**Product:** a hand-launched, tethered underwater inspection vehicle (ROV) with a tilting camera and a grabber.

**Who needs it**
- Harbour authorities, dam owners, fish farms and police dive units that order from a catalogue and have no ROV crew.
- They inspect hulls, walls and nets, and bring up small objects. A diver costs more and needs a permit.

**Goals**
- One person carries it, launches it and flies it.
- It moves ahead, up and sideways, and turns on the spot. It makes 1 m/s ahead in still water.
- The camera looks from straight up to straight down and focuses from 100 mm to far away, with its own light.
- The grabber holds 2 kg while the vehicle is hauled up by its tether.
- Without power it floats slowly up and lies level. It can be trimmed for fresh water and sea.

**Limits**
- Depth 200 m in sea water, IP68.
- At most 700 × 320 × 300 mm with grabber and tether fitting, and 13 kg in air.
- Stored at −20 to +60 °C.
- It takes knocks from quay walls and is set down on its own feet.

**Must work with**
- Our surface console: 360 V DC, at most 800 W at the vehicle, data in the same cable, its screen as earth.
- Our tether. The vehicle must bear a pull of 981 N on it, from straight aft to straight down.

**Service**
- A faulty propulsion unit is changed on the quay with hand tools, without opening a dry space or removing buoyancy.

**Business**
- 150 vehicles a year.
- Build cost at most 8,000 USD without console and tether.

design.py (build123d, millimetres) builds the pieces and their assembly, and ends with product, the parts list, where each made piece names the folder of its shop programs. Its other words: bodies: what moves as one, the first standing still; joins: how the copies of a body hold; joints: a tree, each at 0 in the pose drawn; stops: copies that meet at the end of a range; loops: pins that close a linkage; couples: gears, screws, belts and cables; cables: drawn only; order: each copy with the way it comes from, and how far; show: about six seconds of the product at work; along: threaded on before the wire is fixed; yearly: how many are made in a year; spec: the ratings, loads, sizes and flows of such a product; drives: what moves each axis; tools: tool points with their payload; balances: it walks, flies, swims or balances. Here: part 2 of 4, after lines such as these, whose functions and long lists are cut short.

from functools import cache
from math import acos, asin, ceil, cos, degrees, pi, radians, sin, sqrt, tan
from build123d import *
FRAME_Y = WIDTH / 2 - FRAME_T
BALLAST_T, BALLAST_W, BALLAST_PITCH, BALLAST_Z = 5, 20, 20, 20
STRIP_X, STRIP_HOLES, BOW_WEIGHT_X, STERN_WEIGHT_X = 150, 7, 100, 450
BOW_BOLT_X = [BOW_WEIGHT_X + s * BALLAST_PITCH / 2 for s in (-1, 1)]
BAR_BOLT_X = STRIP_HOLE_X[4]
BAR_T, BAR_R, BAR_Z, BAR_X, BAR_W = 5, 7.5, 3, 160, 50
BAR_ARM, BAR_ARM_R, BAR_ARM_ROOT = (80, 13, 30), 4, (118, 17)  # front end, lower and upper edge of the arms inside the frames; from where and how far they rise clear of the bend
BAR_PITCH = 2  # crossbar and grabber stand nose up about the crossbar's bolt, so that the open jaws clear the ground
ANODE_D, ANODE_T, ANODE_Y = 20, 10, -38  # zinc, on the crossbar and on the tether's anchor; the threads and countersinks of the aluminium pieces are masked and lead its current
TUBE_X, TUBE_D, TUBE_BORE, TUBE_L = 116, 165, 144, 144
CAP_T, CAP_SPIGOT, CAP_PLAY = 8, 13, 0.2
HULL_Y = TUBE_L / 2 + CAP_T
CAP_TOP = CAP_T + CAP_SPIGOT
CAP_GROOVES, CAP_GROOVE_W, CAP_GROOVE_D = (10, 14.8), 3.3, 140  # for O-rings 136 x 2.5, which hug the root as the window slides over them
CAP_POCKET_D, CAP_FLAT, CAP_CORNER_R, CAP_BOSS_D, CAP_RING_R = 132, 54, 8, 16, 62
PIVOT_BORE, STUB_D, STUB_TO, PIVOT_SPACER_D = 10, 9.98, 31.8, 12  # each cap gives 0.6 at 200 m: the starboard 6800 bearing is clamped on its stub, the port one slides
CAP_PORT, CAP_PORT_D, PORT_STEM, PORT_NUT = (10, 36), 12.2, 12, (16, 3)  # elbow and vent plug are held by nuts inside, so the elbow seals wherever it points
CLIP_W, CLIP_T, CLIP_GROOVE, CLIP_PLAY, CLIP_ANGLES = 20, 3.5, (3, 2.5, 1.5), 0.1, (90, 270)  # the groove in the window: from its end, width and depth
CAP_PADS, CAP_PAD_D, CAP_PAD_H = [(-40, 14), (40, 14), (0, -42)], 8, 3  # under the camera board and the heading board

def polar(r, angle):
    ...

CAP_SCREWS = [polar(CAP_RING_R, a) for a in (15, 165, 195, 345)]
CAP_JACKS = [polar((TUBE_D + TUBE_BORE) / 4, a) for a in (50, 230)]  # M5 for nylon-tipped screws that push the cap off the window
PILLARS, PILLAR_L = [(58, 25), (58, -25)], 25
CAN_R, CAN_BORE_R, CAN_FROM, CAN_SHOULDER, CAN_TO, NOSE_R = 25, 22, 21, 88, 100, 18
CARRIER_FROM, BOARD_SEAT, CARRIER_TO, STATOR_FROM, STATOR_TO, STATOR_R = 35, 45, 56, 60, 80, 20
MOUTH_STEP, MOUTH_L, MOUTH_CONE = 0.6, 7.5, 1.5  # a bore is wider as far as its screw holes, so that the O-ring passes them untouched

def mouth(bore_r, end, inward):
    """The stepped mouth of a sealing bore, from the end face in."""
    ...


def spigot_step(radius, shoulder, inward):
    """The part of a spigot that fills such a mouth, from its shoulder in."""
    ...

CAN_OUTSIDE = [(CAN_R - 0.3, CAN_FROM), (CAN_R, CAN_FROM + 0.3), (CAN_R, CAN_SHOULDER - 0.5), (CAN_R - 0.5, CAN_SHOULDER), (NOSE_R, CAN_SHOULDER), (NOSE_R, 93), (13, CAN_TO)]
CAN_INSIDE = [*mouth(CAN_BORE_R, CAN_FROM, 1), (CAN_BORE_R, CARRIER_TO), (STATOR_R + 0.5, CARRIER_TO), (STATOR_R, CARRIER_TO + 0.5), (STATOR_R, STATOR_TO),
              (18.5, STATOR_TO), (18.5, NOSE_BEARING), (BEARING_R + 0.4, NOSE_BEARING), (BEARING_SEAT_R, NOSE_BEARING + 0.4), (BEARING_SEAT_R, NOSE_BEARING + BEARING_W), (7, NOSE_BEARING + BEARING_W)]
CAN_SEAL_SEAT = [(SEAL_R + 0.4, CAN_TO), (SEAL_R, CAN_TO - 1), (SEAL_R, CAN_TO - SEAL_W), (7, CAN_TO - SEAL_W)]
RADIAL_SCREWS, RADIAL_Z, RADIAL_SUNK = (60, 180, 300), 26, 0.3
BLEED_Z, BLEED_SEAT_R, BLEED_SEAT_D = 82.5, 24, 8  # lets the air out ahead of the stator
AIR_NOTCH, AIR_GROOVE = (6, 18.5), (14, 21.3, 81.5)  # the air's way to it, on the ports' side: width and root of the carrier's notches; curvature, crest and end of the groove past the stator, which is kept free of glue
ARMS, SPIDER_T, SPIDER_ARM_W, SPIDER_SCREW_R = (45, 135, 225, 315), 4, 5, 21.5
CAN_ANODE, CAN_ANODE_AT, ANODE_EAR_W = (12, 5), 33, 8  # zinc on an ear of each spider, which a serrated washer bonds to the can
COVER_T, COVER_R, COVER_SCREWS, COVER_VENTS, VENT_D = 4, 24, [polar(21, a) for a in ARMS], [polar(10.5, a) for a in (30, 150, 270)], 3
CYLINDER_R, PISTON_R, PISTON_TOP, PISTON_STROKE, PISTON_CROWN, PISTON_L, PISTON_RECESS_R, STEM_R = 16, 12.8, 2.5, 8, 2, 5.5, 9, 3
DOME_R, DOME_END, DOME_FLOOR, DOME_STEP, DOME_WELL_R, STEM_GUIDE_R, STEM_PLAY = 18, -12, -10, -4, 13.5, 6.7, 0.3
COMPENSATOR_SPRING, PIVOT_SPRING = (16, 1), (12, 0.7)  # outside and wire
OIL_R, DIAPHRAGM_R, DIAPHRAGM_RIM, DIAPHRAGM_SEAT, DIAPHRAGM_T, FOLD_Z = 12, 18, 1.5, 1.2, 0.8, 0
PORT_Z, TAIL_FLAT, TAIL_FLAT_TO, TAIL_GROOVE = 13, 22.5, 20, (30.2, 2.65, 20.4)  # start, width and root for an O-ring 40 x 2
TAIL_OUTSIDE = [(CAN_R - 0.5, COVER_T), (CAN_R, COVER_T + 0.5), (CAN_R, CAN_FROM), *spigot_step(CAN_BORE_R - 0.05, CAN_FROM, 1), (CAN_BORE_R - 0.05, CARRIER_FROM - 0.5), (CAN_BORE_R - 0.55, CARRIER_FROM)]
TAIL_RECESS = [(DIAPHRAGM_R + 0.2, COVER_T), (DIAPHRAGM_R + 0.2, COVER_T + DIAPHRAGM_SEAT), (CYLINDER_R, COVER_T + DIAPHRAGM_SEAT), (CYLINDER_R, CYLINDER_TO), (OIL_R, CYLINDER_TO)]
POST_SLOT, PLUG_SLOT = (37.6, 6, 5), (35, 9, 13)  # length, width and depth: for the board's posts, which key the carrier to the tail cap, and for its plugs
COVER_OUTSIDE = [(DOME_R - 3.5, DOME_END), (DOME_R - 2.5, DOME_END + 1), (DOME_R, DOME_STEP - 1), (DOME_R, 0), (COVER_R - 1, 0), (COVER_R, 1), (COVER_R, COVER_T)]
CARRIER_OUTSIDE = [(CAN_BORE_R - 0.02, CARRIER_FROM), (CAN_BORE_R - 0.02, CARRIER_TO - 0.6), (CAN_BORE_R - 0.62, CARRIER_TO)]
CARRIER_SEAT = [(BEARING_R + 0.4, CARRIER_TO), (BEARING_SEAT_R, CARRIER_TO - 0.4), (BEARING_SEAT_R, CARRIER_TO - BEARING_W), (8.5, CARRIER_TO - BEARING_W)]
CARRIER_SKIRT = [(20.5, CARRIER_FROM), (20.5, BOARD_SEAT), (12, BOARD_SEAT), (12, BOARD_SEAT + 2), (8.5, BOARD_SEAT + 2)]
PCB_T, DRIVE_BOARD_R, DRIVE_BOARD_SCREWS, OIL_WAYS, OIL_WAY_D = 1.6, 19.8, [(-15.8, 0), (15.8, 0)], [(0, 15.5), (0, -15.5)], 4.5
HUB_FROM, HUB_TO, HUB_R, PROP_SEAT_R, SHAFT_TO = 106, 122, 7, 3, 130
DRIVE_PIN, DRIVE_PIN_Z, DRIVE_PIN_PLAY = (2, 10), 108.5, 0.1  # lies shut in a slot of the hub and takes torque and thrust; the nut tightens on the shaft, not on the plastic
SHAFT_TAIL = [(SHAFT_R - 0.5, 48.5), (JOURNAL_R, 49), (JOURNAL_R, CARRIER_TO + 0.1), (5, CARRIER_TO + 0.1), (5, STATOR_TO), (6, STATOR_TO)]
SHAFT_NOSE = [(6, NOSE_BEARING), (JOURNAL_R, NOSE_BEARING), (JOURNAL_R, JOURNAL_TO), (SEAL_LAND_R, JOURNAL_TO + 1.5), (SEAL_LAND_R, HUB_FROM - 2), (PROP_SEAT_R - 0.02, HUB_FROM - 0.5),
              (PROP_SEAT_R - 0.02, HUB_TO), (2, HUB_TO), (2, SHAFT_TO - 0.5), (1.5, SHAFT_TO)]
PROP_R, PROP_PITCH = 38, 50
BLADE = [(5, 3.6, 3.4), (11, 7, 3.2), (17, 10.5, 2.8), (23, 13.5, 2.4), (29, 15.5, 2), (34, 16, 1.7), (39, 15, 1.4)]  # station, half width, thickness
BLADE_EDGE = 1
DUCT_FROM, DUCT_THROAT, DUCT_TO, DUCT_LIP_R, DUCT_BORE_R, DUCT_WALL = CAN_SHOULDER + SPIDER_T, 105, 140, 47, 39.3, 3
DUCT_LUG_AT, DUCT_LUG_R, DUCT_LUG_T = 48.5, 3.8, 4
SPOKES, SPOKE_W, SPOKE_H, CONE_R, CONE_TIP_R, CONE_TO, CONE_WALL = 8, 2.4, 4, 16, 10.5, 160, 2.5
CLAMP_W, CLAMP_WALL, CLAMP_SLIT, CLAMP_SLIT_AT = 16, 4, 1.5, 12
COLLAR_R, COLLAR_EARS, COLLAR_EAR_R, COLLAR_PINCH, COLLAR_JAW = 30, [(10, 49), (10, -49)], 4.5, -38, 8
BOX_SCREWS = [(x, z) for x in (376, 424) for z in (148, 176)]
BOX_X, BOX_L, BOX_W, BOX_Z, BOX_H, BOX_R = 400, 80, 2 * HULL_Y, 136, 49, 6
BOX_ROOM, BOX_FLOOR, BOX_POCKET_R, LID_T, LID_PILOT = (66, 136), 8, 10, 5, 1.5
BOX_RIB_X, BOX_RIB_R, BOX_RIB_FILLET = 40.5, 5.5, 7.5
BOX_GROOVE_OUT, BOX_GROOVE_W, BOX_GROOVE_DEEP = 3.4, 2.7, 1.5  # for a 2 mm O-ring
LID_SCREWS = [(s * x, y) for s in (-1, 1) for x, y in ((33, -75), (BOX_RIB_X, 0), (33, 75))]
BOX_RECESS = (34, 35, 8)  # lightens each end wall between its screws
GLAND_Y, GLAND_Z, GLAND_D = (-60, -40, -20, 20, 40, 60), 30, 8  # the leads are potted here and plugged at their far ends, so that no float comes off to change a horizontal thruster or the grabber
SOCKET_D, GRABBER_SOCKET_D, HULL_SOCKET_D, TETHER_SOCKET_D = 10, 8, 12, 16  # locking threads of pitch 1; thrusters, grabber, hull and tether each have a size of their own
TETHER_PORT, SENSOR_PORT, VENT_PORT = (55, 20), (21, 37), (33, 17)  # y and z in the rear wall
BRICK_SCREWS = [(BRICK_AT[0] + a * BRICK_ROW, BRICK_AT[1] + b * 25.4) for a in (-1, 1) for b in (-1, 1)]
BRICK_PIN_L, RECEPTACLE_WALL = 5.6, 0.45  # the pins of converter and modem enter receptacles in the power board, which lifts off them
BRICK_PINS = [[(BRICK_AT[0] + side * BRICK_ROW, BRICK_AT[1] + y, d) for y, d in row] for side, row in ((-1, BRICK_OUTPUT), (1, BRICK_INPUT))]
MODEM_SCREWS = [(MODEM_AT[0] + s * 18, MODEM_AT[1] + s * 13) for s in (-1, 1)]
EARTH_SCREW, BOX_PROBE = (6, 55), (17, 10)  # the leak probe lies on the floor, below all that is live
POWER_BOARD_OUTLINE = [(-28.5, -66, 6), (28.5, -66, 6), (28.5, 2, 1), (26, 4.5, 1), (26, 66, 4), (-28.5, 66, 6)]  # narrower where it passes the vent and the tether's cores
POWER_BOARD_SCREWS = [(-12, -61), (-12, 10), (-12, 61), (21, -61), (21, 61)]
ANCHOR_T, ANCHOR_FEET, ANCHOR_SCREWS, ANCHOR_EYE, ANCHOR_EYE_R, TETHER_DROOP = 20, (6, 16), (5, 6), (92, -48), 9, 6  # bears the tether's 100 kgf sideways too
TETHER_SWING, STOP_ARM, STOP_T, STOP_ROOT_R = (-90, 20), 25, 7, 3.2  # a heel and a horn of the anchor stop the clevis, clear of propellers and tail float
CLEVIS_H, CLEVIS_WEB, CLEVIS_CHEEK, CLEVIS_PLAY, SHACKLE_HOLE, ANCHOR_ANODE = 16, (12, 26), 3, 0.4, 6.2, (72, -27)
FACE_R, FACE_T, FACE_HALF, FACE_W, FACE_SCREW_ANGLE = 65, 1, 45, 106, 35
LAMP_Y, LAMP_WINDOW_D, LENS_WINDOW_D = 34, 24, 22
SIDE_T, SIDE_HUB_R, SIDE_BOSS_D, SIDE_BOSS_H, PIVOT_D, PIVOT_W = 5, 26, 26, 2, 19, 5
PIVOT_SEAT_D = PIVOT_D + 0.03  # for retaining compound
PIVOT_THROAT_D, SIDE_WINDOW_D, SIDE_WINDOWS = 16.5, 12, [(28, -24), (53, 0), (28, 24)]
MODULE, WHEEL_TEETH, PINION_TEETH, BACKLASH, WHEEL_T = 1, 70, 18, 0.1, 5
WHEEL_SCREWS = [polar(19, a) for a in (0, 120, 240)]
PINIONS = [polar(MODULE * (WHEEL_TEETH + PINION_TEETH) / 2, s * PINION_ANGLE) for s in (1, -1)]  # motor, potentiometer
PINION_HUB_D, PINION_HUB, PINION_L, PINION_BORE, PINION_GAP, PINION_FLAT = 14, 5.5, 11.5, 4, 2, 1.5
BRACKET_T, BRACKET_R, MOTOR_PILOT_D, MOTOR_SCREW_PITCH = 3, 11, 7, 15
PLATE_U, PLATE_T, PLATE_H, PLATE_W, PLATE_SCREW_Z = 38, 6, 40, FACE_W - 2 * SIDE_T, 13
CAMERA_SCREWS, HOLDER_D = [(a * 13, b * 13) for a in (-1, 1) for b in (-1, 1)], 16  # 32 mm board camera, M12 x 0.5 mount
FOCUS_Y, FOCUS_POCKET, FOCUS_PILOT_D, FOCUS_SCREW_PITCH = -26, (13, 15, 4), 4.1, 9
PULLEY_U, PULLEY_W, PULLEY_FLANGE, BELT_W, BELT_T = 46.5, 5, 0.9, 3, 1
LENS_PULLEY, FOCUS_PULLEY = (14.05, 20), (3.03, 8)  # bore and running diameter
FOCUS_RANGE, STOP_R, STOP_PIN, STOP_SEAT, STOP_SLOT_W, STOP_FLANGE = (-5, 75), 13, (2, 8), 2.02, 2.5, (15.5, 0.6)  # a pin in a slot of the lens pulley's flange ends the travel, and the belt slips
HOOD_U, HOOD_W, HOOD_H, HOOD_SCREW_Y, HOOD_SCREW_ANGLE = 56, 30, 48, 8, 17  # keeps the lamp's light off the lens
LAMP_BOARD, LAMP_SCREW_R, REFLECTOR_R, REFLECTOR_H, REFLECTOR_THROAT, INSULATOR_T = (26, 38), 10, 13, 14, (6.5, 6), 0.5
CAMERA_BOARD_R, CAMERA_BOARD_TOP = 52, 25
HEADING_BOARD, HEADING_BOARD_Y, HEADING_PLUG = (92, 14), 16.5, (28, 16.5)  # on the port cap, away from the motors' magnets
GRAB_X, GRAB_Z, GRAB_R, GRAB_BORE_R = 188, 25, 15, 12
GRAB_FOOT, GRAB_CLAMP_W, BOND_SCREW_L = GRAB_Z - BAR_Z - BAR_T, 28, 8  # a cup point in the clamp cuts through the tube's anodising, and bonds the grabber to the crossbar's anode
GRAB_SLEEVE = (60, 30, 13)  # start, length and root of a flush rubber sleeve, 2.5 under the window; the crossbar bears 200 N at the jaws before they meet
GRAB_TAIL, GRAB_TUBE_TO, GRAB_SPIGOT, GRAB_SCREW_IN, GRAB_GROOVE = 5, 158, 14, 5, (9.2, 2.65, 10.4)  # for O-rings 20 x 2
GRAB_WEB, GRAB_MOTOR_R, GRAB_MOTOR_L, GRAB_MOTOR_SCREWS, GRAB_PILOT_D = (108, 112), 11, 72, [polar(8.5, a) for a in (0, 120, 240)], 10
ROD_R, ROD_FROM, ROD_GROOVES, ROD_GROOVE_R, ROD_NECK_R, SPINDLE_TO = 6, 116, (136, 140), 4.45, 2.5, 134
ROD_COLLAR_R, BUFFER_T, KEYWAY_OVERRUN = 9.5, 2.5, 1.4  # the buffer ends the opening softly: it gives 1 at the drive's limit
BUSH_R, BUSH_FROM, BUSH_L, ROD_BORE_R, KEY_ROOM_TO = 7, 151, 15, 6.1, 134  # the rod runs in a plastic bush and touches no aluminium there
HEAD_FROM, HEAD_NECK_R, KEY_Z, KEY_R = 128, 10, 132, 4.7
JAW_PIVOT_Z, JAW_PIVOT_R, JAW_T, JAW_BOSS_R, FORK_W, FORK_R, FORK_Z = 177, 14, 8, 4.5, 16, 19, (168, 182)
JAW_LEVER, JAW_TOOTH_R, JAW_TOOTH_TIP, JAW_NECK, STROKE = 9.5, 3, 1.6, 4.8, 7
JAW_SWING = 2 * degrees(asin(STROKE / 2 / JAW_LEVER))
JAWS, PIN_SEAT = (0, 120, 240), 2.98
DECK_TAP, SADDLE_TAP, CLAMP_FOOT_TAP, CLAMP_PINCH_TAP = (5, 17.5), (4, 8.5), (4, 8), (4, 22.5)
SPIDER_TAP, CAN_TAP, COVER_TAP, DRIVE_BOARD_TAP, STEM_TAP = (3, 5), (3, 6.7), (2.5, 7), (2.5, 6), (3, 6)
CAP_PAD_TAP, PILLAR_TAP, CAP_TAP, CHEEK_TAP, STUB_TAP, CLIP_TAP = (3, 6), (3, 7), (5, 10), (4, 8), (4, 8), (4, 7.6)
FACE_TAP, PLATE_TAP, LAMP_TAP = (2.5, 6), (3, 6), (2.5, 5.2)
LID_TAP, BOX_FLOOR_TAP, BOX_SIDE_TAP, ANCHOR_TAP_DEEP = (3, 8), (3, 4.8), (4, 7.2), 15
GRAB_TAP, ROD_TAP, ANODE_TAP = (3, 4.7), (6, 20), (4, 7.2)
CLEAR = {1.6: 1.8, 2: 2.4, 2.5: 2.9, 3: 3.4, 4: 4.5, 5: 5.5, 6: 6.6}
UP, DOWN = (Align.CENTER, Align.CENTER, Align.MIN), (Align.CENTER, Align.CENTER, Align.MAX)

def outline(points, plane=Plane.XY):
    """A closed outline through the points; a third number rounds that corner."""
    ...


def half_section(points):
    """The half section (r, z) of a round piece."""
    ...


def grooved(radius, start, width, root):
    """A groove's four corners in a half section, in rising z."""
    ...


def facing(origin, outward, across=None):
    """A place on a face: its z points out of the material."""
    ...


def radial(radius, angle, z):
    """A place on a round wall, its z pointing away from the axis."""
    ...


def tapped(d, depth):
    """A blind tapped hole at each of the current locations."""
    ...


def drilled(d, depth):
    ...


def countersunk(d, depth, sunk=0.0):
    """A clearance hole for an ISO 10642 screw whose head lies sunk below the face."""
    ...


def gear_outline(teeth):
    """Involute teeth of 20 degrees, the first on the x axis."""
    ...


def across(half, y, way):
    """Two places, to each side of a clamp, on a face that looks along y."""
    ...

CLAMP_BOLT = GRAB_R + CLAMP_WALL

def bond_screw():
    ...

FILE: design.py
def make_grabber_clamp():
    """A slit ring about z with its foot toward y; the second screw of the foot draws the slit shut."""
    (solid, pinch), half = across(CLAMP_BOLT, GRAB_FOOT, 1), CLAMP_BOLT + CLAMP_WALL
    with BuildPart() as clamp:
        extrude(outline([(half, -CLAMP_BOLT, GRAB_R), (half, GRAB_FOOT), (-half, GRAB_FOOT), (-half, -CLAMP_BOLT, GRAB_R)]), GRAB_CLAMP_W / 2, both=True)
        Hole(GRAB_R)
        with Locations(solid):
            tapped(*CLAMP_FOOT_TAP)
        with Locations(pinch):
            tapped(*CLAMP_PINCH_TAP)
            drilled(CLEAR[4], CLAMP_SLIT_AT)
        with Locations(bond_screw()):
            drilled(4, GRAB_R)
        with Locations((half, GRAB_FOOT - CLAMP_SLIT_AT, 0)):
            Box(half, CLAMP_SLIT, GRAB_CLAMP_W, align=(Align.MAX, Align.CENTER, Align.CENTER), mode=Mode.SUBTRACT)
    return clamp.part


def make_thruster_collar():
    """Holds the vertical thruster on two narrow arms, which let its jet pass."""
    with BuildPart() as collar:
        with BuildSketch() as plan:
            Circle(COLLAR_R)
            for x, y in COLLAR_EARS:
                with Locations((x / 2, y / 2)):
                    SlotCenterToCenter(sqrt(x * x + y * y), 2 * COLLAR_EAR_R, rotation=degrees(acos(x / sqrt(x * x + y * y))) * y / abs(y))
            Rectangle(-COLLAR_PINCH + 5, 2 * COLLAR_JAW, align=(Align.MAX, Align.CENTER))
            fillet([v for v in plan.vertices() if abs(Vector(v).length - COLLAR_R) < 1e-3 and abs(v.Y) > 1], 4.5)
        extrude(amount=CLAMP_W)
        Hole(CAN_R)
        with Locations(*COLLAR_EARS):
            Hole(CLEAR[4] / 2)
        with Locations(facing((COLLAR_PINCH, -COLLAR_JAW, CLAMP_W / 2), (0, -1, 0))):
            drilled(4, 2 * COLLAR_JAW)
            drilled(CLEAR[4], COLLAR_JAW)
        Box(2 * COLLAR_R, CLAMP_SLIT, CLAMP_W, align=(Align.MAX, Align.CENTER, Align.MIN), mode=Mode.SUBTRACT)
    return collar.part


def bar_clamp_holes():
    return [(0, s * CLAMP_BOLT) for s in (-1, 1)]


def on_bar(x, z):
    """A point of the vehicle's side view in the crossbar's own x and z."""
    turned_back = Vector(x - BAR_BOLT_X, z - BALLAST_Z).rotate(Axis.Z, BAR_PITCH)
    return turned_back.X + BAR_BOLT_X - BAR_X, turned_back.Y + BALLAST_Z - BAR_Z


def bar_arm():
    """The side view of an upturned end; its arm lies level along the frame."""
    (front, low, high), (knee, root) = BAR_ARM, BAR_ARM_ROOT
    return [on_bar(BAR_X - BAR_W / 2, root), (0, on_bar(BAR_X, root)[1]), (0, on_bar(BAR_X, high)[1]), *[(*on_bar(*at), BAR_ARM_R) for at in ((front, high), (front, low), (knee, low))]]


def make_crossbar():
    """From the middle of its underside."""
    high, inner = BAR_ARM[2] - BAR_Z, FRAME_Y - BAR_T
    with BuildPart() as bar:
        section = [(-FRAME_Y, high), (-FRAME_Y, 0, BAR_R + BAR_T), (FRAME_Y, 0, BAR_R + BAR_T), (FRAME_Y, high), (inner, high), (inner, BAR_T, BAR_R), (-inner, BAR_T, BAR_R), (-inner, high)]
        extrude(outline(section, Plane.YZ), BAR_W / 2, both=True)
        for y in (FRAME_Y, -inner):
            extrude(outline(bar_arm(), Plane.XZ.offset(-y)), BAR_T, dir=(0, -1, 0))
        with Locations(*[facing((u, 0, v), (0, 1, 0)) for u, v in (on_bar(x, BALLAST_Z) for x in (*BOW_BOLT_X, BAR_BOLT_X))]):
            Hole(CLEAR[5] / 2)
        with Locations(*bar_clamp_holes()):
            Hole(CLEAR[4] / 2)
        with Locations((0, ANODE_Y)):
            Hole(ANODE_TAP[0] / 2)
    return bar.part


def ballast(holes):
    with BuildPart() as plate:
        with BuildSketch():
            RectangleRounded(holes * BALLAST_PITCH, BALLAST_W, 3)
            with GridLocations(BALLAST_PITCH, 0, holes, 1):
                Circle(CLEAR[5] / 2, mode=Mode.SUBTRACT)
        extrude(amount=BALLAST_T)
    return plate.part


def make_ballast_strip():
    return ballast(STRIP_HOLES)


def make_ballast_weight():
    return ballast(2)


# ======== Thruster

def air_groove():
    """The middle of its end."""
    d, crest, end = AIR_GROOVE
    return d / 2 - crest, 0, end


def make_thruster_can():
    with BuildPart() as can:
        revolve(half_section(CAN_OUTSIDE + CAN_SEAL_SEAT + CAN_INSIDE[::-1]), Axis.Z)
        with Locations(air_groove()):
            drilled(AIR_GROOVE[0], CAN_TO)
        with Locations(*[(*polar(SPIDER_SCREW_R, a), CAN_SHOULDER) for a in ARMS]):
            tapped(*SPIDER_TAP)
        with Locations(*[radial(CAN_R, a, RADIAL_Z) for a in RADIAL_SCREWS]):
            countersunk(3, 5, RADIAL_SUNK)
        with Locations(radial(CAN_R, 180, BLEED_Z)):
            drilled(BLEED_SEAT_D, CAN_R - BLEED_SEAT_R)
            drilled(4, CAN_R - STATOR_R + 3)
    return can.part


def tail_slots():
    """The plan and the depth of each slot across the tail cap's nose."""
    slots = []
    for (length, width, depth), angle in ((PLUG_SLOT, 90), (POST_SLOT, 0)):
        with BuildSketch(Plane.XY.offset(CARRIER_FROM)) as plan:
            SlotOverall(length, width, rotation=angle)
        slots.append((plan.sketch, depth))
    return slots


def make_tail_cap():
    slots = tail_slots()
    with BuildPart() as cap:
        revolve(half_section(TAIL_OUTSIDE[:-2] + grooved(CAN_BORE_R - 0.05, *TAIL_GROOVE) + TAIL_OUTSIDE[-2:] + [(OIL_R, CARRIER_FROM)] + TAIL_RECESS[::-1]), Axis.Z)
        for plan, depth in slots:
            extrude(plan, -depth, mode=Mode.SUBTRACT)
        with Locations(*[(s * (TAIL_FLAT + 5), 0, TAIL_FLAT_TO) for s in (-1, 1)]):
            Box(10, 2 * CAN_R, TAIL_FLAT_TO, align=DOWN, mode=Mode.SUBTRACT)
        for angle, thread in ((0, 8), (180, 4)):  # the socket, the oil screw
            with Locations(radial(TAIL_FLAT, angle, PORT_Z)):
                drilled(thread, TAIL_FLAT - 5)
        with Locations(*[radial(CAN_BORE_R + MOUTH_STEP, a, RADIAL_Z) for a in RADIAL_SCREWS]):
            tapped(*CAN_TAP)
        with Locations(*[facing((x, y, COVER_T), (0, 0, -1)) for x, y in COVER_SCREWS]):
            tapped(*COVER_TAP)
    return cap.part


def make_compensator_cover():
    """The sea side of the cylinder; a boss guides the stem and centres the spring."""
    guide = STEM_R + STEM_PLAY / 2
    inside = [(CYLINDER_R, COVER_T), (CYLINDER_R, DOME_STEP), (DOME_WELL_R, DOME_STEP), (DOME_WELL_R, DOME_FLOOR), (STEM_GUIDE_R, DOME_FLOOR), (STEM_GUIDE_R, DOME_STEP), (guide, DOME_STEP)]
    with BuildPart() as cover:
        revolve(half_section([(guide, DOME_END), *COVER_OUTSIDE, *inside]), Axis.Z)
        with Locations(*COVER_VENTS):
            Hole(VENT_D / 2)
        with Locations(*COVER_SCREWS):
            Hole(CLEAR[2.5] / 2)
    return cover.part


SPRING_TOP, PISTON_FOOT = PISTON_TOP - PISTON_CROWN, PISTON_TOP - PISTON_L
PISTON_OUTSIDE = [(STEM_R - 0.4, DOME_END), (STEM_R, DOME_END + 0.4), (STEM_R, PISTON_FOOT), (PISTON_R - 0.4, PISTON_FOOT), (PISTON_R, PISTON_FOOT + 0.4), (PISTON_R, PISTON_TOP - 0.4), (PISTON_R - 0.4, PISTON_TOP)]


def make_compensator_piston():
    """Drawn at mid-stroke, where a screw in its stem holds it while the oil goes in."""
    recess = [(STEM_R, SPRING_TOP), (PISTON_RECESS_R, SPRING_TOP), (PISTON_RECESS_R, PISTON_FOOT)]
    with BuildPart() as piston:
        revolve(half_section([(0, DOME_END), *PISTON_OUTSIDE[:2], *recess, *PISTON_OUTSIDE[3:], (0, PISTON_TOP)]), Axis.Z)
        with Locations(facing((0, 0, DOME_END), (0, 0, -1))):
            tapped(*STEM_TAP)
    return piston.part


def make_diaphragm():
    """Its fold rolls between piston and cylinder; drawn free, its rim is squeezed by a fifth."""
    rim, fold = COVER_T + DIAPHRAGM_RIM, (CYLINDER_R + PISTON_R) / 2
    with BuildPart() as hat:
        with BuildSketch(Plane.XZ):
            with BuildLine():
                for skin, lip in ((0, COVER_T), (DIAPHRAGM_T, rim)):
                    inner, outer, top = PISTON_R + skin, CYLINDER_R - skin, PISTON_TOP + skin
                    FilletPolyline((0, top), (inner, top), (inner, FOLD_Z), radius=0.5 + skin)
                    ThreePointArc((inner, FOLD_Z), (fold, FOLD_Z + inner - fold), (outer, FOLD_Z))
                    Polyline((outer, FOLD_Z), (outer, lip), (DIAPHRAGM_R, lip))
                Line((DIAPHRAGM_R, COVER_T), (DIAPHRAGM_R, rim))
                Line((0, PISTON_TOP), (0, PISTON_TOP + DIAPHRAGM_T))
            make_face()
        revolve(axis=Axis.Z)
    return hat.part


def coil(outside, wire, length):
    with BuildPart() as spring:
        Cylinder(outside / 2, length, align=UP)
        Hole(outside / 2 - wire)
    return spring.part


def make_compensator_spring():
    return coil(*COMPENSATOR_SPRING, SPRING_TOP - DOME_FLOOR)


def make_bearing_carrier():
    """Whichever way round its posts key it, one notch lies on the ports' side."""
    width, root = AIR_NOTCH
    with BuildPart() as carrier:
        revolve(half_section(CARRIER_OUTSIDE + CARRIER_SEAT + CARRIER_SKIRT[::-1]), Axis.Z)
        with BuildSketch():
            with PolarLocations(root + width, 2):
                SlotOverall(2 * width, width)
        extrude(amount=CARRIER_TO, mode=Mode.SUBTRACT)
        with Locations(*OIL_WAYS):
            Hole(OIL_WAY_D / 2)
        with Locations(*[facing((x, y, BOARD_SEAT), (0, 0, -1)) for x, y in DRIVE_BOARD_SCREWS]):
            tapped(*DRIVE_BOARD_TAP)
    return carrier.part


def make_drive_board():
    """Its open notches pass the stator's leads and the oil."""
    with BuildPart() as board:
        with BuildSketch():
            Circle(DRIVE_BOARD_R)
            with Locations(*DRIVE_BOARD_SCREWS):
                Circle(2.7 / 2, mode=Mode.SUBTRACT)
            with PolarLocations(DRIVE_BOARD_R, len(OIL_WAYS), 90):
                SlotCenterToCenter(2 * (DRIVE_BOARD_R - OIL_WAYS[0][1]), OIL_WAY_D, mode=Mode.SUBTRACT)
        extrude(amount=PCB_T)
    return board.part


def make_thruster_shaft():
    """The seal's land is smaller than the journal, so the bearing passes it untouched."""
    with BuildPart() as shaft:
        revolve(half_section([(0, SHAFT_TAIL[0][1]), *SHAFT_TAIL, *SHAFT_NOSE, (0, SHAFT_TO)]), Axis.Z)
        with Locations(radial(PROP_SEAT_R, 0, DRIVE_PIN_Z)):
            Hole((DRIVE_PIN[0] + DRIVE_PIN_PLAY) / 2)
    return shaft.part


def make_thruster_spider():
    """Ring and four arms between the can's shoulder and the nozzle."""
    with BuildPart() as spider:
        with BuildSketch():
            Circle(CAN_R + 2)
            for angle in ARMS[:2]:
                Rectangle(2 * DUCT_LUG_AT, SPIDER_ARM_W, rotation=angle)
            with Locations(*[polar(DUCT_LUG_AT, a) for a in ARMS]):
                Circle(DUCT_LUG_R)
            with Locations((CAN_ANODE_AT / 2, 0)):
                SlotCenterToCenter(CAN_ANODE_AT, ANODE_EAR_W)
        extrude(amount=SPIDER_T)
        Hole(NOSE_R + 0.15)
        with Locations(*[polar(SPIDER_SCREW_R, a) for a in ARMS]):
            Hole(CLEAR[3] / 2)
        with Locations(*[polar(DUCT_LUG_AT, a) for a in ARMS], (CAN_ANODE_AT, 0)):
            Hole(3 / 2)
    return spider.part


def blade_slope(x):
    return PROP_PITCH / (2 * pi * max(x, HUB_R))


def make_propeller():
    """Two blades on a hub with a slot for the drive pin; z = 0 is the middle of the hub."""
    half, draft = (HUB_TO - HUB_FROM) / 2, tan(radians(0.7))
    with BuildPart() as blade:
        for x, w, t in BLADE:
            rise, edge = w * blade_slope(x), BLADE_EDGE / 2 * sqrt(1 + blade_slope(x) ** 2)
            crown = t / 2 * sqrt(1 + blade_slope(x) ** 2)
            with BuildSketch(Plane.YZ.offset(x)):
                with BuildLine():
                    for s in (1, -1):
                        Bezier((-s * w, s * (edge - rise)), (0, s * (2 * crown - edge)), (s * w, s * (edge + rise)))
                        Line((s * w, s * (edge + rise)), (s * w, s * (rise - edge)))
                make_face()
        loft()
        Cylinder(PROP_R, 4 * half, mode=Mode.INTERSECT)
    with BuildPart() as propeller:
        revolve(half_section([(0, -half), (HUB_R - half * draft, -half), (HUB_R, 0), (HUB_R - half * draft, half), (0, half)]), Axis.Z)
        for angle in (0, 180):
            add(blade.part, rotation=(0, 0, angle))
        Hole(PROP_SEAT_R + 0.08)
        with BuildSketch(Plane.XY.offset(DRIVE_PIN_Z + DRIVE_PIN[0] / 2 - HUB_FROM - half)):
            RectangleRounded(DRIVE_PIN[1] + 0.6, DRIVE_PIN[0] + DRIVE_PIN_PLAY, 0.3)
        extrude(amount=-half, taper=-0.5, mode=Mode.SUBTRACT)
    return propeller.part


def duct_bore():
    """The nozzle's inside, from the lip over the flare's middle and the throat to the outlet."""
    return [(DUCT_LIP_R - DUCT_WALL, DUCT_FROM), (DUCT_BORE_R + 1.3, DUCT_FROM + 6), (DUCT_BORE_R, DUCT_THROAT), (DUCT_BORE_R - 0.4, DUCT_TO)]


def make_nozzle():
    """Flared duct, guard spokes and cone in one moulding."""
    inside = duct_bore()
    outside = [(r + DUCT_WALL, z) for r, z in inside]
    foot = DUCT_TO - SPOKE_H
    with BuildPart() as nozzle:
        with BuildSketch(Plane.XZ):
            with BuildLine():
                for wall in (inside, outside):
                    ThreePointArc(*wall[:3])
                    Line(*wall[2:])
                Line(inside[0], outside[0])
                Line(inside[3], outside[3])
            make_face()
        revolve(axis=Axis.Z)
        revolve(half_section([(CONE_R - CONE_WALL, foot), (CONE_R - 0.1, foot), (CONE_R, DUCT_TO), (CONE_TIP_R, CONE_TO, 2.5), (0, CONE_TO), (0, CONE_TO - CONE_WALL), (CONE_TIP_R - 1.9, CONE_TO - CONE_WALL, 1), (CONE_R - CONE_WALL - 0.1, DUCT_TO)]), Axis.Z)
        with BuildSketch(Plane.XY.offset(DUCT_TO)):
            with PolarLocations((CONE_R + DUCT_BORE_R) / 2, SPOKES):
                Rectangle(DUCT_BORE_R - CONE_R + 2, SPOKE_W)
        extrude(amount=-SPOKE_H, taper=1)
        with BuildSketch(Plane.XY.offset(DUCT_FROM)):
            with PolarLocations(DUCT_LUG_AT - 1, len(ARMS), ARMS[0]):
                SlotCenterToCenter(2, 2 * DUCT_LUG_R)
        extrude(amount=DUCT_LUG_T, taper=1)
        with Locations(*[(*polar(DUCT_LUG_AT, a), DUCT_FROM + DUCT_LUG_T) for a in ARMS]):
            drilled(CLEAR[3], DUCT_LUG_T)
    return nozzle.part


# ======== Camera hull

WINDOW_BORE = [(TUBE_BORE / 2 + 0.7, TUBE_L / 2), (TUBE_BORE / 2, TUBE_L / 2 - 2)]
CAP_OUTSIDE = [(TUBE_D / 2 - 1, 0), (TUBE_D / 2, 1), (TUBE_D / 2, CAP_T), ((TUBE_BORE - CAP_PLAY) / 2, CAP_T), ((TUBE_BORE - CAP_PLAY) / 2, CAP_TOP - 1.5), ((TUBE_BORE - CAP_PLAY) / 2 - 0.6, CAP_TOP)]
CAP_STUB = [(STUB_D / 2, CAP_TOP), (STUB_D / 2, STUB_TO - 0.5), (STUB_D / 2 - 0.5, STUB_TO)]
PIVOT_GAP, PIVOT_SPACER_BORE = HULL_Y - CAP_TOP - FACE_W / 2, 10.2


def window_grooves():
    """Start, width and root of the groove for the clips at each end."""
    inset, width, depth = CLIP_GROOVE
    return [(start, width, TUBE_D / 2 - depth) for start in (inset - TUBE_L / 2, TUBE_L / 2 - inset - width)]


def make_window():
    grooves = [p for groove in window_grooves() for p in grooved(TUBE_D / 2, *groove)]
    with BuildPart() as window:
        revolve(half_section([(TUBE_D / 2, -TUBE_L / 2), *grooves, (TUBE_D / 2, TUBE_L / 2), *WINDOW_BORE, *[(r, -z) for r, z in WINDOW_BORE[::-1]]]), Axis.Z)
    return window.part


HOOK_FROM, HOOK_TO = CAP_T + CLIP_GROOVE[0] + CLIP_PLAY, CAP_T + CLIP_GROOVE[0] + CLIP_GROOVE[1] - CLIP_PLAY


def make_window_clip():
    """Ties a cap to the window against pressure from within; in the cap's axes, at the rim on the +x side."""
    with BuildPart() as clip:
        with Locations((TUBE_D / 2 + CLIP_T, 0, 0)):
            Box(2 * CLIP_T, CLIP_W, HOOK_TO, align=(Align.MAX, Align.CENTER, Align.MIN))
        Cylinder(TUBE_D / 2, HOOK_FROM, align=UP, mode=Mode.SUBTRACT)
        Hole(TUBE_D / 2 - CLIP_GROOVE[2] + CLIP_PLAY)
        with Locations(radial(TUBE_D / 2 + CLIP_T, 0, CAP_T / 2)):
            drilled(CLEAR[4], 2 * CLIP_T)
    return clip.part

def make_end_cap():
    """z = 0 is the outer face, x points aft."""
    grooves = [p for start in CAP_GROOVES for p in grooved((TUBE_BORE - CAP_PLAY) / 2, start, CAP_GROOVE_W, CAP_GROOVE_D / 2)]
    with BuildPart() as cap:
        revolve(half_section([(0, 0), *CAP_OUTSIDE[:4], *grooves, *CAP_OUTSIDE[4:], *CAP_STUB, (0, STUB_TO)]), Axis.Z)
        with BuildSketch(Plane.XY.offset(CAP_T)) as pocket:
            Circle(CAP_POCKET_D / 2)
            Rectangle(2 * CAP_FLAT, TUBE_D, mode=Mode.INTERSECT)
            fillet(pocket.vertices().filter_by(lambda v: abs(v.Y) > 1), CAP_CORNER_R)
            Circle(CAP_BOSS_D / 2, mode=Mode.SUBTRACT)
        extrude(amount=CAP_SPIGOT, mode=Mode.SUBTRACT)
        with Locations(*[(x, y, CAP_T + CAP_PAD_H) for x, y in CAP_PADS]):
            Cylinder(CAP_PAD_D / 2, CAP_PAD_H, align=DOWN)
            tapped(*CAP_PAD_TAP)
        with Locations(*[(x, y, CAP_TOP) for x, y in PILLARS]):
            tapped(*PILLAR_TAP)
        with Locations(*[facing((x, y, 0), (0, 0, -1)) for x, y in CAP_SCREWS]):
            tapped(*CAP_TAP)
        with Locations(facing((0, 0, 0), (0, 0, -1))):
            tapped(*CHEEK_TAP)
        with Locations((0, 0, STUB_TO)):
            tapped(*STUB_TAP)
        with Locations(CAP_PORT):
            Hole(CAP_PORT_D / 2)
        with Locations(*CAP_JACKS):
            Hole(5 / 2)
        with Locations(*[radial(TUBE_D / 2, a, CAP_T / 2) for a in CLIP_ANGLES]):
            tapped(*CLIP_TAP)
    return cap.part


def make_pivot_spacer():
    """Locates the tilt chassis on the starboard cap."""
    with BuildPart() as spacer:
        Cylinder(PIVOT_SPACER_D / 2, PIVOT_GAP, align=UP)
        Hole(PIVOT_SPACER_BORE / 2)
    return spacer.part


def make_pivot_spring():
    """On the port cap; takes the play out of both bearings at every depth."""
    return coil(*PIVOT_SPRING, PIVOT_GAP)


def make_camera_board():
    with BuildPart() as board:
        with BuildSketch():
            Circle(CAMERA_BOARD_R)
            split(bisect_by=Plane.XZ.offset(-CAMERA_BOARD_TOP), keep=Keep.TOP)
            Circle(CAP_BOSS_D / 2 + 1, mode=Mode.SUBTRACT)
            with Locations(*CAP_PADS):
                Circle(3.2 / 2, mode=Mode.SUBTRACT)
        extrude(amount=PCB_T)
    return board.part


def make_heading_board():
    with BuildPart() as board:
        with BuildSketch():
            with Locations((0, HEADING_BOARD_Y)):
                RectangleRounded(*HEADING_BOARD, 2)
            with Locations(*CAP_PADS[:2]):
                Circle(3.2 / 2, mode=Mode.SUBTRACT)
        extrude(amount=PCB_T)
    return board.part


def make_chassis_side():
    """x points ahead; z = 0 is the face toward the cap."""
    touch = FACE_HALF + degrees(acos(SIDE_HUB_R / FACE_R))
    with BuildPart() as side:
        with BuildSketch():
            with BuildLine():
                ThreePointArc(polar(FACE_R, -FACE_HALF), (FACE_R, 0), polar(FACE_R, FACE_HALF))
                ThreePointArc(polar(SIDE_HUB_R, touch), (-SIDE_HUB_R, 0), polar(SIDE_HUB_R, -touch))
                for s in (-1, 1):
                    Line(polar(FACE_R, s * FACE_HALF), polar(SIDE_HUB_R, s * touch))
            make_face()
            with Locations(*SIDE_WINDOWS):
                Circle(SIDE_WINDOW_D / 2, mode=Mode.SUBTRACT)
        extrude(amount=SIDE_T)
        Cylinder(SIDE_BOSS_D / 2 - 0.03, SIDE_T + SIDE_BOSS_H, align=UP)
        Hole(PIVOT_THROAT_D / 2)
        with Locations(facing((0, 0, 0), (0, 0, -1))):
            drilled(PIVOT_SEAT_D, PIVOT_W)
            Cone(PIVOT_D / 2 - 0.02, PIVOT_D / 2 + 0.3, 0.3, align=DOWN, mode=Mode.SUBTRACT)
        with Locations(*WHEEL_SCREWS):
            Hole(3 / 2)
        with Locations(*[(PLATE_U + PLATE_T / 2, s * PLATE_SCREW_Z) for s in (-1, 1)]):
            Hole(CLEAR[3] / 2)
        with Locations(*[radial(FACE_R, s * FACE_SCREW_ANGLE, SIDE_T / 2) for s in (-1, 1)]):
            tapped(*FACE_TAP)
    return side.part


def make_camera_plate():
    """x points to port, z ahead from its back."""
    with BuildPart() as plate:
        Box(PLATE_W, PLATE_H, PLATE_T, align=UP)
        Hole(HOLDER_D / 2 + 0.25)
        with Locations(*CAMERA_SCREWS):
            Hole(CLEAR[2] / 2)
        with BuildSketch():
            with Locations((FOCUS_Y, 0)):
                RectangleRounded(*FOCUS_POCKET[:2], 3)
        extrude(amount=FOCUS_POCKET[2], mode=Mode.SUBTRACT)
        with Locations((FOCUS_Y, 0)):
            Hole(FOCUS_PILOT_D / 2)
            with GridLocations(0, FOCUS_SCREW_PITCH, 1, 2):
                Hole(CLEAR[1.6] / 2)
        with Locations(*[(LAMP_Y, s * LAMP_SCREW_R) for s in (-1, 1)]):
            Hole(CLEAR[2.5] / 2)
        with Locations((0, STOP_R)):
            Hole(STOP_SEAT / 2)
        with Locations(*[facing((a * PLATE_W / 2, b * PLATE_SCREW_Z, PLATE_T / 2), (a, 0, 0)) for a in (-1, 1) for b in (-1, 1)]):
            tapped(*PLATE_TAP)
    return plate.part


def on_face(x, angle):
    """A place on the chassis face, whose x points to port and z ahead."""
    return facing((x, *polar(FACE_R + FACE_T, 90 + angle)), (0, *polar(1, 90 + angle)))


def face_screws():
    return [on_face(a * (FACE_W - SIDE_T) / 2, b * FACE_SCREW_ANGLE) for a in (-1, 1) for b in (-1, 1)]


def hood_screws():
    return [on_face(HOOD_SCREW_Y, s * HOOD_SCREW_ANGLE) for s in (-1, 1)]


def make_chassis_face():
    with BuildPart() as face:
        with BuildSketch(Plane.YZ):
            with BuildLine():
                for r in (FACE_R, FACE_R + FACE_T):
                    CenterArc((0, 0), r, 90 - FACE_HALF, 2 * FACE_HALF)
                for s in (-1, 1):
                    Line(polar(FACE_R, 90 + s * FACE_HALF), polar(FACE_R + FACE_T, 90 + s * FACE_HALF))
            make_face()
        extrude(amount=FACE_W / 2, both=True)
        Hole(LENS_WINDOW_D / 2)
        with Locations((LAMP_Y, 0)):
            Hole(LAMP_WINDOW_D / 2)
        with Locations(*face_screws()):
            drilled(CLEAR[2.5], 3)
        with Locations(*hood_screws()):
            drilled(CLEAR[2], 3)
    return face.part


def make_lens_hood():
    """x points ahead and z to port."""
    with BuildPart() as hood:
        with BuildSketch():
            Circle(FACE_R)
            with Locations((HOOD_U, 0)):
                Rectangle(FACE_R, HOOD_H, align=(Align.MIN, Align.CENTER), mode=Mode.INTERSECT)
        extrude(amount=HOOD_W / 2, both=True)
        with Locations(radial(FACE_R, 0, 0)):
            Hole(LENS_WINDOW_D / 2)
        with Locations(*[radial(FACE_R, s * HOOD_SCREW_ANGLE, HOOD_SCREW_Y) for s in (-1, 1)]):
            Hole(2 / 2)
    return hood.part


def make_tilt_wheel():
    with BuildPart() as wheel:
        extrude(gear_outline(WHEEL_TEETH), WHEEL_T)
        Hole(SIDE_BOSS_D / 2)
        with Locations(*WHEEL_SCREWS):
            Hole(CLEAR[3] / 2)
    return wheel.part


def make_pinion():
    with BuildPart() as pinion:
        Cylinder(PINION_HUB_D / 2, PINION_HUB, align=UP)
        extrude(Plane.XY.offset(PINION_HUB) * gear_outline(PINION_TEETH), PINION_L - PINION_HUB)
        Hole(PINION_BORE / 2)
        with Locations(radial(PINION_HUB_D / 2, 0, PINION_HUB / 2)):
            drilled(3, PINION_HUB_D / 2)
    return pinion.part


def motor_screws():
    x, y = PINIONS[0]
    return [(x + s * MOTOR_SCREW_PITCH / 2, y) for s in (-1, 1)]


def make_tilt_bracket():
    """In the cap's x and y; the notch lets the leads pass."""
    (x, y), (px, py) = PINIONS[0], PILLARS[0]
    with BuildPart() as bracket:
        half = [(x - BRACKET_R, y + BRACKET_R - 2, 5), (px - 2, py + 5.5, 4), (px + 7, py - 1, 4), (x + BRACKET_R + 1, y - 3, 4), (x + 6, 4, 2)]
        extrude(outline(half + [(p[0], -p[1], p[2]) for p in half[::-1]]), BRACKET_T)
        with Locations(*PINIONS):
            Hole(MOTOR_PILOT_D / 2 + 0.05)
        with Locations(*motor_screws()):
            Hole(CLEAR[2] / 2)
        with Locations(*PILLARS):
            Hole(CLEAR[3] / 2)
    return bracket.part


def pulley_rim(diameter):
    return diameter / 2 + 1.5


def pulley(bore, diameter):
    rim = pulley_rim(diameter)
    with BuildPart() as wheel:
        revolve(half_section([(bore / 2, 0), (rim, 0), *grooved(rim, PULLEY_FLANGE, PULLEY_W - 2 * PULLEY_FLANGE, diameter / 2), (rim, PULLEY_W), (bore / 2, PULLEY_W)]), Axis.Z)
    return wheel.part


def stop_slot():
    (far, near), slack = FOCUS_RANGE, degrees((STOP_SLOT_W - STOP_PIN[0]) / 2 / STOP_R)
    with BuildSketch() as slot:
        SlotArc(CenterArc((0, 0), STOP_R, 90 - near + slack, near - far - 2 * slack), STOP_SLOT_W)
    return slot.sketch


def make_lens_pulley():
    (radius, behind), slot, wheel = STOP_FLANGE, stop_slot(), pulley(*LENS_PULLEY)
    with BuildPart() as flanged:
        add(wheel)
        with Locations((0, 0, PULLEY_FLANGE)):
            Cylinder(radius, PULLEY_FLANGE + behind, align=DOWN)
        Hole(LENS_PULLEY[0] / 2)
        extrude(slot, PULLEY_W, both=True, mode=Mode.SUBTRACT)
    return flanged.part


def make_focus_pulley():
    return pulley(*FOCUS_PULLEY)


REFLECTOR_CONE = [(REFLECTOR_R - 1.5, REFLECTOR_H), REFLECTOR_THROAT]


def make_reflector():
    with BuildPart() as reflector:
        revolve(half_section([(REFLECTOR_THROAT[0], 0), (REFLECTOR_R, 0), (REFLECTOR_R, REFLECTOR_H), *REFLECTOR_CONE]), Axis.Z)
        with Locations(*[facing((0, s * LAMP_SCREW_R, 0), (0, 0, -1)) for s in (-1, 1)]):
            tapped(*LAMP_TAP)
    return reflector.part


def make_lamp_insulator():
    """Keeps the reflector off the lamp board's tracks."""
    with BuildPart() as insulator:
        Cylinder(REFLECTOR_R, INSULATOR_T, align=UP)
        Hole(REFLECTOR_THROAT[0])
        with GridLocations(0, 2 * LAMP_SCREW_R, 1, 2):
            Hole(CLEAR[2.5] / 2)
    return insulator.part


def make_lamp_board():
    with BuildPart() as board:
        Box(*LAMP_BOARD, PCB_T, align=UP)
        with GridLocations(0, 2 * LAMP_SCREW_R, 1, 2):
            Hole(2.7 / 2)
    return board.part


# ======== Power housing

def box_room(grow):
    """The plan of the housing's room, grown all round."""
    with BuildSketch() as plan:
        RectangleRounded(*[size + 2 * grow for size in BOX_ROOM], BOX_POCKET_R + grow)
    return plan.sketch


def box_plan():
    """A rib on each long wall takes a screw of the lid and one of the anchor."""
    with BuildSketch() as plan:
        RectangleRounded(BOX_L, BOX_W, BOX_R)
        with GridLocations(2 * BOX_RIB_X, 0, 2, 1):
            Circle(BOX_RIB_R)
        fillet(plan.vertices().filter_by(lambda v: 1 < abs(v.Y) < BOX_RIB_R and abs(abs(v.X) - BOX_L / 2) < 1e-3), BOX_RIB_FILLET)
    return plan.sketch


def box_side_holes():
    return [facing((x - BOX_X, s * BOX_W / 2, z - BOX_Z), (0, s, 0)) for s in (-1, 1) for x, z in BOX_SCREWS]


def box_recess(side):
    with BuildSketch(Plane((0, side * BOX_W / 2, BOX_H / 2), x_dir=(1, 0, 0), z_dir=(0, side, 0))) as plan:
        RectangleRounded(*BOX_RECESS[:2], BOX_R + 1)
    return plan.sketch


def box_port(side, y, z):
    """A place on the front (-1) or rear (1) wall."""
    return facing((side * BOX_L / 2, y, z), (side, 0, 0), (0, 0, 1))


BOX_PORTS = [*[(box_port(-1, y, GLAND_Z), GLAND_D) for y in GLAND_Y],
             (box_port(1, *TETHER_PORT), TETHER_SOCKET_D), (box_port(1, *VENT_PORT), 12), (box_port(1, *SENSOR_PORT), 10)]
BOX_PORT_DEEP, BOX_FLOOR_SCREWS = 14, [*BRICK_SCREWS, *MODEM_SCREWS, *POWER_BOARD_SCREWS, EARTH_SCREW]


def make_power_housing():
    with BuildPart() as box:
        extrude(box_plan(), BOX_H)
        extrude(Plane.XY.offset(BOX_FLOOR) * box_room(0), BOX_H, mode=Mode.SUBTRACT)
        with BuildSketch(Plane.XY.offset(BOX_H)):
            add(box_room(BOX_GROOVE_OUT + BOX_GROOVE_W / 2))
            add(box_room(BOX_GROOVE_OUT - BOX_GROOVE_W / 2), mode=Mode.SUBTRACT)
        extrude(amount=-BOX_GROOVE_DEEP, mode=Mode.SUBTRACT)
        with Locations(*[(x, y, BOX_H) for x, y in LID_SCREWS]):
            tapped(*LID_TAP)
        with Locations(*[(x, y, BOX_FLOOR) for x, y in BOX_FLOOR_SCREWS]):
            tapped(*BOX_FLOOR_TAP)
        with Locations(*box_side_holes()):
            tapped(*BOX_SIDE_TAP)
        for side in (-1, 1):
            extrude(box_recess(side), -BOX_RECESS[2], mode=Mode.SUBTRACT)
        for side, thread in zip((-1, 1), ANCHOR_SCREWS):
            with Locations(facing((side * BOX_RIB_X, 0, 0), (0, 0, -1))):
                tapped(thread, ANCHOR_TAP_DEEP)
        for port, thread in BOX_PORTS:
            with Locations(port):
                drilled(thread, BOX_PORT_DEEP)
    return box.part


def make_housing_lid():
    with BuildPart() as lid:
        extrude(box_plan(), LID_T)
        chamfer(lid.faces().sort_by(Axis.Z)[-1].edges(), 0.4)
        extrude(box_room(-0.2), -LID_PILOT)
        with Locations(*LID_SCREWS):
            Hole(CLEAR[3] / 2)
    return lid.part


def make_power_board():
    with BuildPart() as board:
        extrude(outline(POWER_BOARD_OUTLINE), PCB_T)
        with Locations(*POWER_BOARD_SCREWS):
            Hole(3.2 / 2)
        for x, y, d in BRICK_PINS[0] + BRICK_PINS[1]:
            with Locations((x, y)):
                Hole(d / 2 + RECEPTACLE_WALL)
    return board.part


ANCHOR_END = BOX_RIB_X + 7.5


def anchor_stop(angle):
    """The corners of the heel or the horn on which the clevis lies at this angle: root, tip and back."""
    side = 1 if angle > 0 else -1
    corner = lambda along, aside: tuple(Vector(*ANCHOR_EYE) + Vector(along, side * aside).rotate(Axis.Z, angle))[:2]
    return [corner(0, CLEVIS_H / 2), (*corner(STOP_ARM, CLEVIS_H / 2), 2), (*corner(STOP_ARM, CLEVIS_H / 2 + STOP_T), 4)]


def anchor_anode():
    """On the arm's port side."""
    return Pos(*ANCHOR_ANODE, ANCHOR_T / 2)


def make_tether_anchor():
    """Lies in x and y as the side view of the housing above it."""
    (front, rear), end, (heel, horn) = ANCHOR_FEET, ANCHOR_END, [anchor_stop(angle) for angle in TETHER_SWING]
    with BuildPart() as anchor:
        with BuildSketch() as side_view:
            add(outline([(-end, 0), (-end, -front), (15 - end, -front, 10), (end - 17, -rear), (end + 2, -rear, 8), (end + 24, -42, 30), *heel[::-1], *horn, (end + 22, -19, 30), (end + 2, 0)]))
            with Locations(ANCHOR_EYE):
                Circle(ANCHOR_EYE_R)
            fillet([v for v in side_view.vertices() if abs((Vector(v) - Vector(*ANCHOR_EYE)).length - ANCHOR_EYE_R) < 1e-3 and abs(v.Y - ANCHOR_EYE[1]) > 1], STOP_ROOT_R)
        extrude(amount=ANCHOR_T / 2, both=True)
        with Locations(ANCHOR_EYE):
            Hole(SHACKLE_HOLE / 2)
        for side, thread in zip((-1, 1), ANCHOR_SCREWS):
            with Locations(facing((side * BOX_RIB_X, 0, 0), (0, 1, 0))):
                drilled(CLEAR[thread], rear)
        with Locations(anchor_anode()):
            tapped(*ANODE_TAP)
    return anchor.part


# ======== Grabber

GRAB_SPIGOT_R = GRAB_BORE_R - 0.05
GRAB_ROOM_R = GRAB_MOTOR_R + 0.5
GRAB_TAIL_SCREW_Z, GRAB_HEAD_SCREW_Z = GRAB_TAIL + GRAB_SCREW_IN, GRAB_TUBE_TO - GRAB_SCREW_IN
GRAB_TAIL_GROOVE = (GRAB_TAIL + GRAB_GROOVE[0], *GRAB_GROOVE[1:])
GRAB_HEAD_GROOVE = (GRAB_TUBE_TO - GRAB_GROOVE[0] - GRAB_GROOVE[1], *GRAB_GROOVE[1:])
TUBE_TAIL_BORE = [*mouth(GRAB_BORE_R, GRAB_TAIL, 1), (GRAB_BORE_R, GRAB_TAIL + GRAB_SPIGOT + 1), (GRAB_ROOM_R, GRAB_TAIL + GRAB_SPIGOT + 2)]
TUBE_HEAD_BORE = [*mouth(GRAB_BORE_R, GRAB_TUBE_TO, -1), (GRAB_BORE_R, GRAB_TUBE_TO - GRAB_SPIGOT - 1), (GRAB_ROOM_R, GRAB_TUBE_TO - GRAB_SPIGOT - 2)]
PLUG_OUTSIDE = [(GRAB_R - 1, 0), (GRAB_R, 1), (GRAB_R, GRAB_TAIL), *spigot_step(GRAB_SPIGOT_R, GRAB_TAIL, 1), (GRAB_SPIGOT_R, GRAB_TAIL + GRAB_SPIGOT - 0.5), (GRAB_SPIGOT_R - 0.5, GRAB_TAIL + GRAB_SPIGOT)]
HEAD_OUTSIDE = [(HEAD_NECK_R - 0.5, HEAD_FROM), (HEAD_NECK_R, HEAD_FROM + 0.5), (HEAD_NECK_R, GRAB_TUBE_TO - GRAB_SPIGOT), (GRAB_SPIGOT_R - 0.5, GRAB_TUBE_TO - GRAB_SPIGOT), (GRAB_SPIGOT_R, GRAB_TUBE_TO - GRAB_SPIGOT + 0.5),
                *spigot_step(GRAB_SPIGOT_R, GRAB_TUBE_TO, -1)[::-1], (GRAB_R, GRAB_TUBE_TO), (GRAB_R, GRAB_TUBE_TO + 2), (FORK_R + 0.5, FORK_Z[0] - 1), (FORK_R + 0.5, FORK_Z[1] - 1.5), (FORK_R - 1, FORK_Z[1])]
HEAD_REAR_BORE = [(ROD_R + MOUTH_STEP + 0.2, HEAD_FROM), (ROD_R + MOUTH_STEP, HEAD_FROM + 0.5), (ROD_R + MOUTH_STEP, KEY_ROOM_TO), (ROD_BORE_R, KEY_ROOM_TO + MOUTH_CONE), (ROD_BORE_R, BUSH_FROM)]
HEAD_FRONT_BORE = [(BUSH_R + 0.4, FORK_Z[1]), (BUSH_R + 0.1, FORK_Z[1] - 0.5), (BUSH_R + 0.1, FORK_Z[0] - 1), (BUSH_R, BUSH_FROM + BUSH_L), (BUSH_R, BUSH_FROM)]
ROD_SLIDE_R = ROD_R - 0.02
ROD_NECK = (JAW_PIVOT_Z - STROKE / 2 - JAW_TOOTH_R - 0.05, 2 * JAW_TOOTH_R + 0.1, ROD_NECK_R)
ROD_TO = ROD_NECK[0] + ROD_NECK[1] + 3
ROD_COLLAR_TO = HEAD_FROM - STROKE - BUFFER_T
ROD_KEYWAY = (KEY_Z - STROKE - KEYWAY_OVERRUN, KEY_Z + KEYWAY_OVERRUN, 3.1, KEY_R - 0.2)  # ends, width and floor


def make_grabber_tube():
    with BuildPart() as tube:
        revolve(half_section([(GRAB_R, GRAB_TAIL), *grooved(GRAB_R, *GRAB_SLEEVE), (GRAB_R, GRAB_TUBE_TO), *TUBE_HEAD_BORE, (GRAB_ROOM_R, GRAB_WEB[1]), (GRAB_PILOT_D / 2, GRAB_WEB[1]),
                              (GRAB_PILOT_D / 2, GRAB_WEB[0]), (GRAB_ROOM_R, GRAB_WEB[0]), *TUBE_TAIL_BORE[::-1]]), Axis.Z)
        with Locations(*[(x, y, GRAB_WEB[1]) for x, y in GRAB_MOTOR_SCREWS]):
            drilled(CLEAR[3], GRAB_WEB[1] - GRAB_WEB[0])
        with Locations(*[radial(GRAB_R, a, z) for a in RADIAL_SCREWS for z in (GRAB_TAIL_SCREW_Z, GRAB_HEAD_SCREW_Z)]):
            countersunk(3, 5, RADIAL_SUNK)
    return tube.part


def make_grabber_tail():
    with BuildPart() as plug:
        revolve(half_section([(0, 0), *PLUG_OUTSIDE[:-2], *grooved(GRAB_SPIGOT_R, *GRAB_TAIL_GROOVE), *PLUG_OUTSIDE[-2:], (0, GRAB_TAIL + GRAB_SPIGOT)]), Axis.Z)
        Hole(8 / 2)
        with Locations(*[radial(GRAB_BORE_R + MOUTH_STEP, a, GRAB_TAIL_SCREW_Z) for a in RADIAL_SCREWS]):
            tapped(*GRAB_TAP)
    return plug.part


def jaw_pivots():
    """For each jaw: x runs ahead, y outward and z along its pin."""
    return [facing((*polar(JAW_PIVOT_R, a), JAW_PIVOT_Z), (*polar(1, a + 90), 0), (0, 0, 1)) for a in JAWS]


def make_grabber_head():
    with BuildPart() as head:
        revolve(half_section([*HEAD_OUTSIDE[:5], *grooved(GRAB_SPIGOT_R, *GRAB_HEAD_GROOVE), *HEAD_OUTSIDE[5:], *HEAD_FRONT_BORE, *HEAD_REAR_BORE[::-1]]), Axis.Z)
        with BuildSketch(Plane.XY.offset(FORK_Z[0])) as waste:
            Circle(FORK_R + 5)
            with PolarLocations(0, len(JAWS)):
                Rectangle(2 * FORK_R, FORK_W, align=(Align.MIN, Align.CENTER), mode=Mode.SUBTRACT)
            fillet([v for v in waste.vertices() if v.X ** 2 + v.Y ** 2 < FORK_W ** 2], 4.5)
            with PolarLocations(0, len(JAWS)):
                Rectangle(2 * FORK_R, JAW_T + 0.2, align=(Align.MIN, Align.CENTER))
        extrude(amount=FORK_Z[1] - FORK_Z[0], mode=Mode.SUBTRACT)
        with Locations(*jaw_pivots()):
            Cylinder(PIN_SEAT / 2, FORK_W + 1, mode=Mode.SUBTRACT)
        with Locations(*[radial(GRAB_BORE_R + MOUTH_STEP, a, GRAB_HEAD_SCREW_Z) for a in RADIAL_SCREWS]):  # on the wet side of both seals
            drilled(GRAB_TAP[0], GRAB_BORE_R)
        with Locations(radial(HEAD_NECK_R, 0, KEY_Z)):
            drilled(PIN_SEAT, HEAD_NECK_R)
    return head.part


def make_push_rod():
    """Drawn back, as with the jaws shut; the buffer on its collar meets the head when they are open."""
    grooves = [p for start in ROD_GROOVES for p in grooved(ROD_SLIDE_R, start, GRAB_GROOVE[1], ROD_GROOVE_R)]
    start, end, width, floor = ROD_KEYWAY
    with BuildPart() as rod:
        revolve(half_section([(0, ROD_FROM), (ROD_COLLAR_R, ROD_FROM), (ROD_COLLAR_R, ROD_COLLAR_TO), (ROD_SLIDE_R, ROD_COLLAR_TO), *grooves, *grooved(ROD_SLIDE_R, *ROD_NECK), (ROD_SLIDE_R, ROD_TO - 0.5), (ROD_SLIDE_R - 0.5, ROD_TO), (0, ROD_TO)]), Axis.Z)
        with Locations(facing((0, 0, ROD_FROM), (0, 0, -1))):
            tapped(*ROD_TAP)
        with BuildSketch(Plane(radial(floor, 0, (start + end) / 2))):
            SlotCenterToCenter(end - start, width)
        extrude(amount=ROD_R, mode=Mode.SUBTRACT)
    return rod.part


def jaw_tooth():
    return polar(JAW_LEVER, -90 - JAW_SWING / 2)
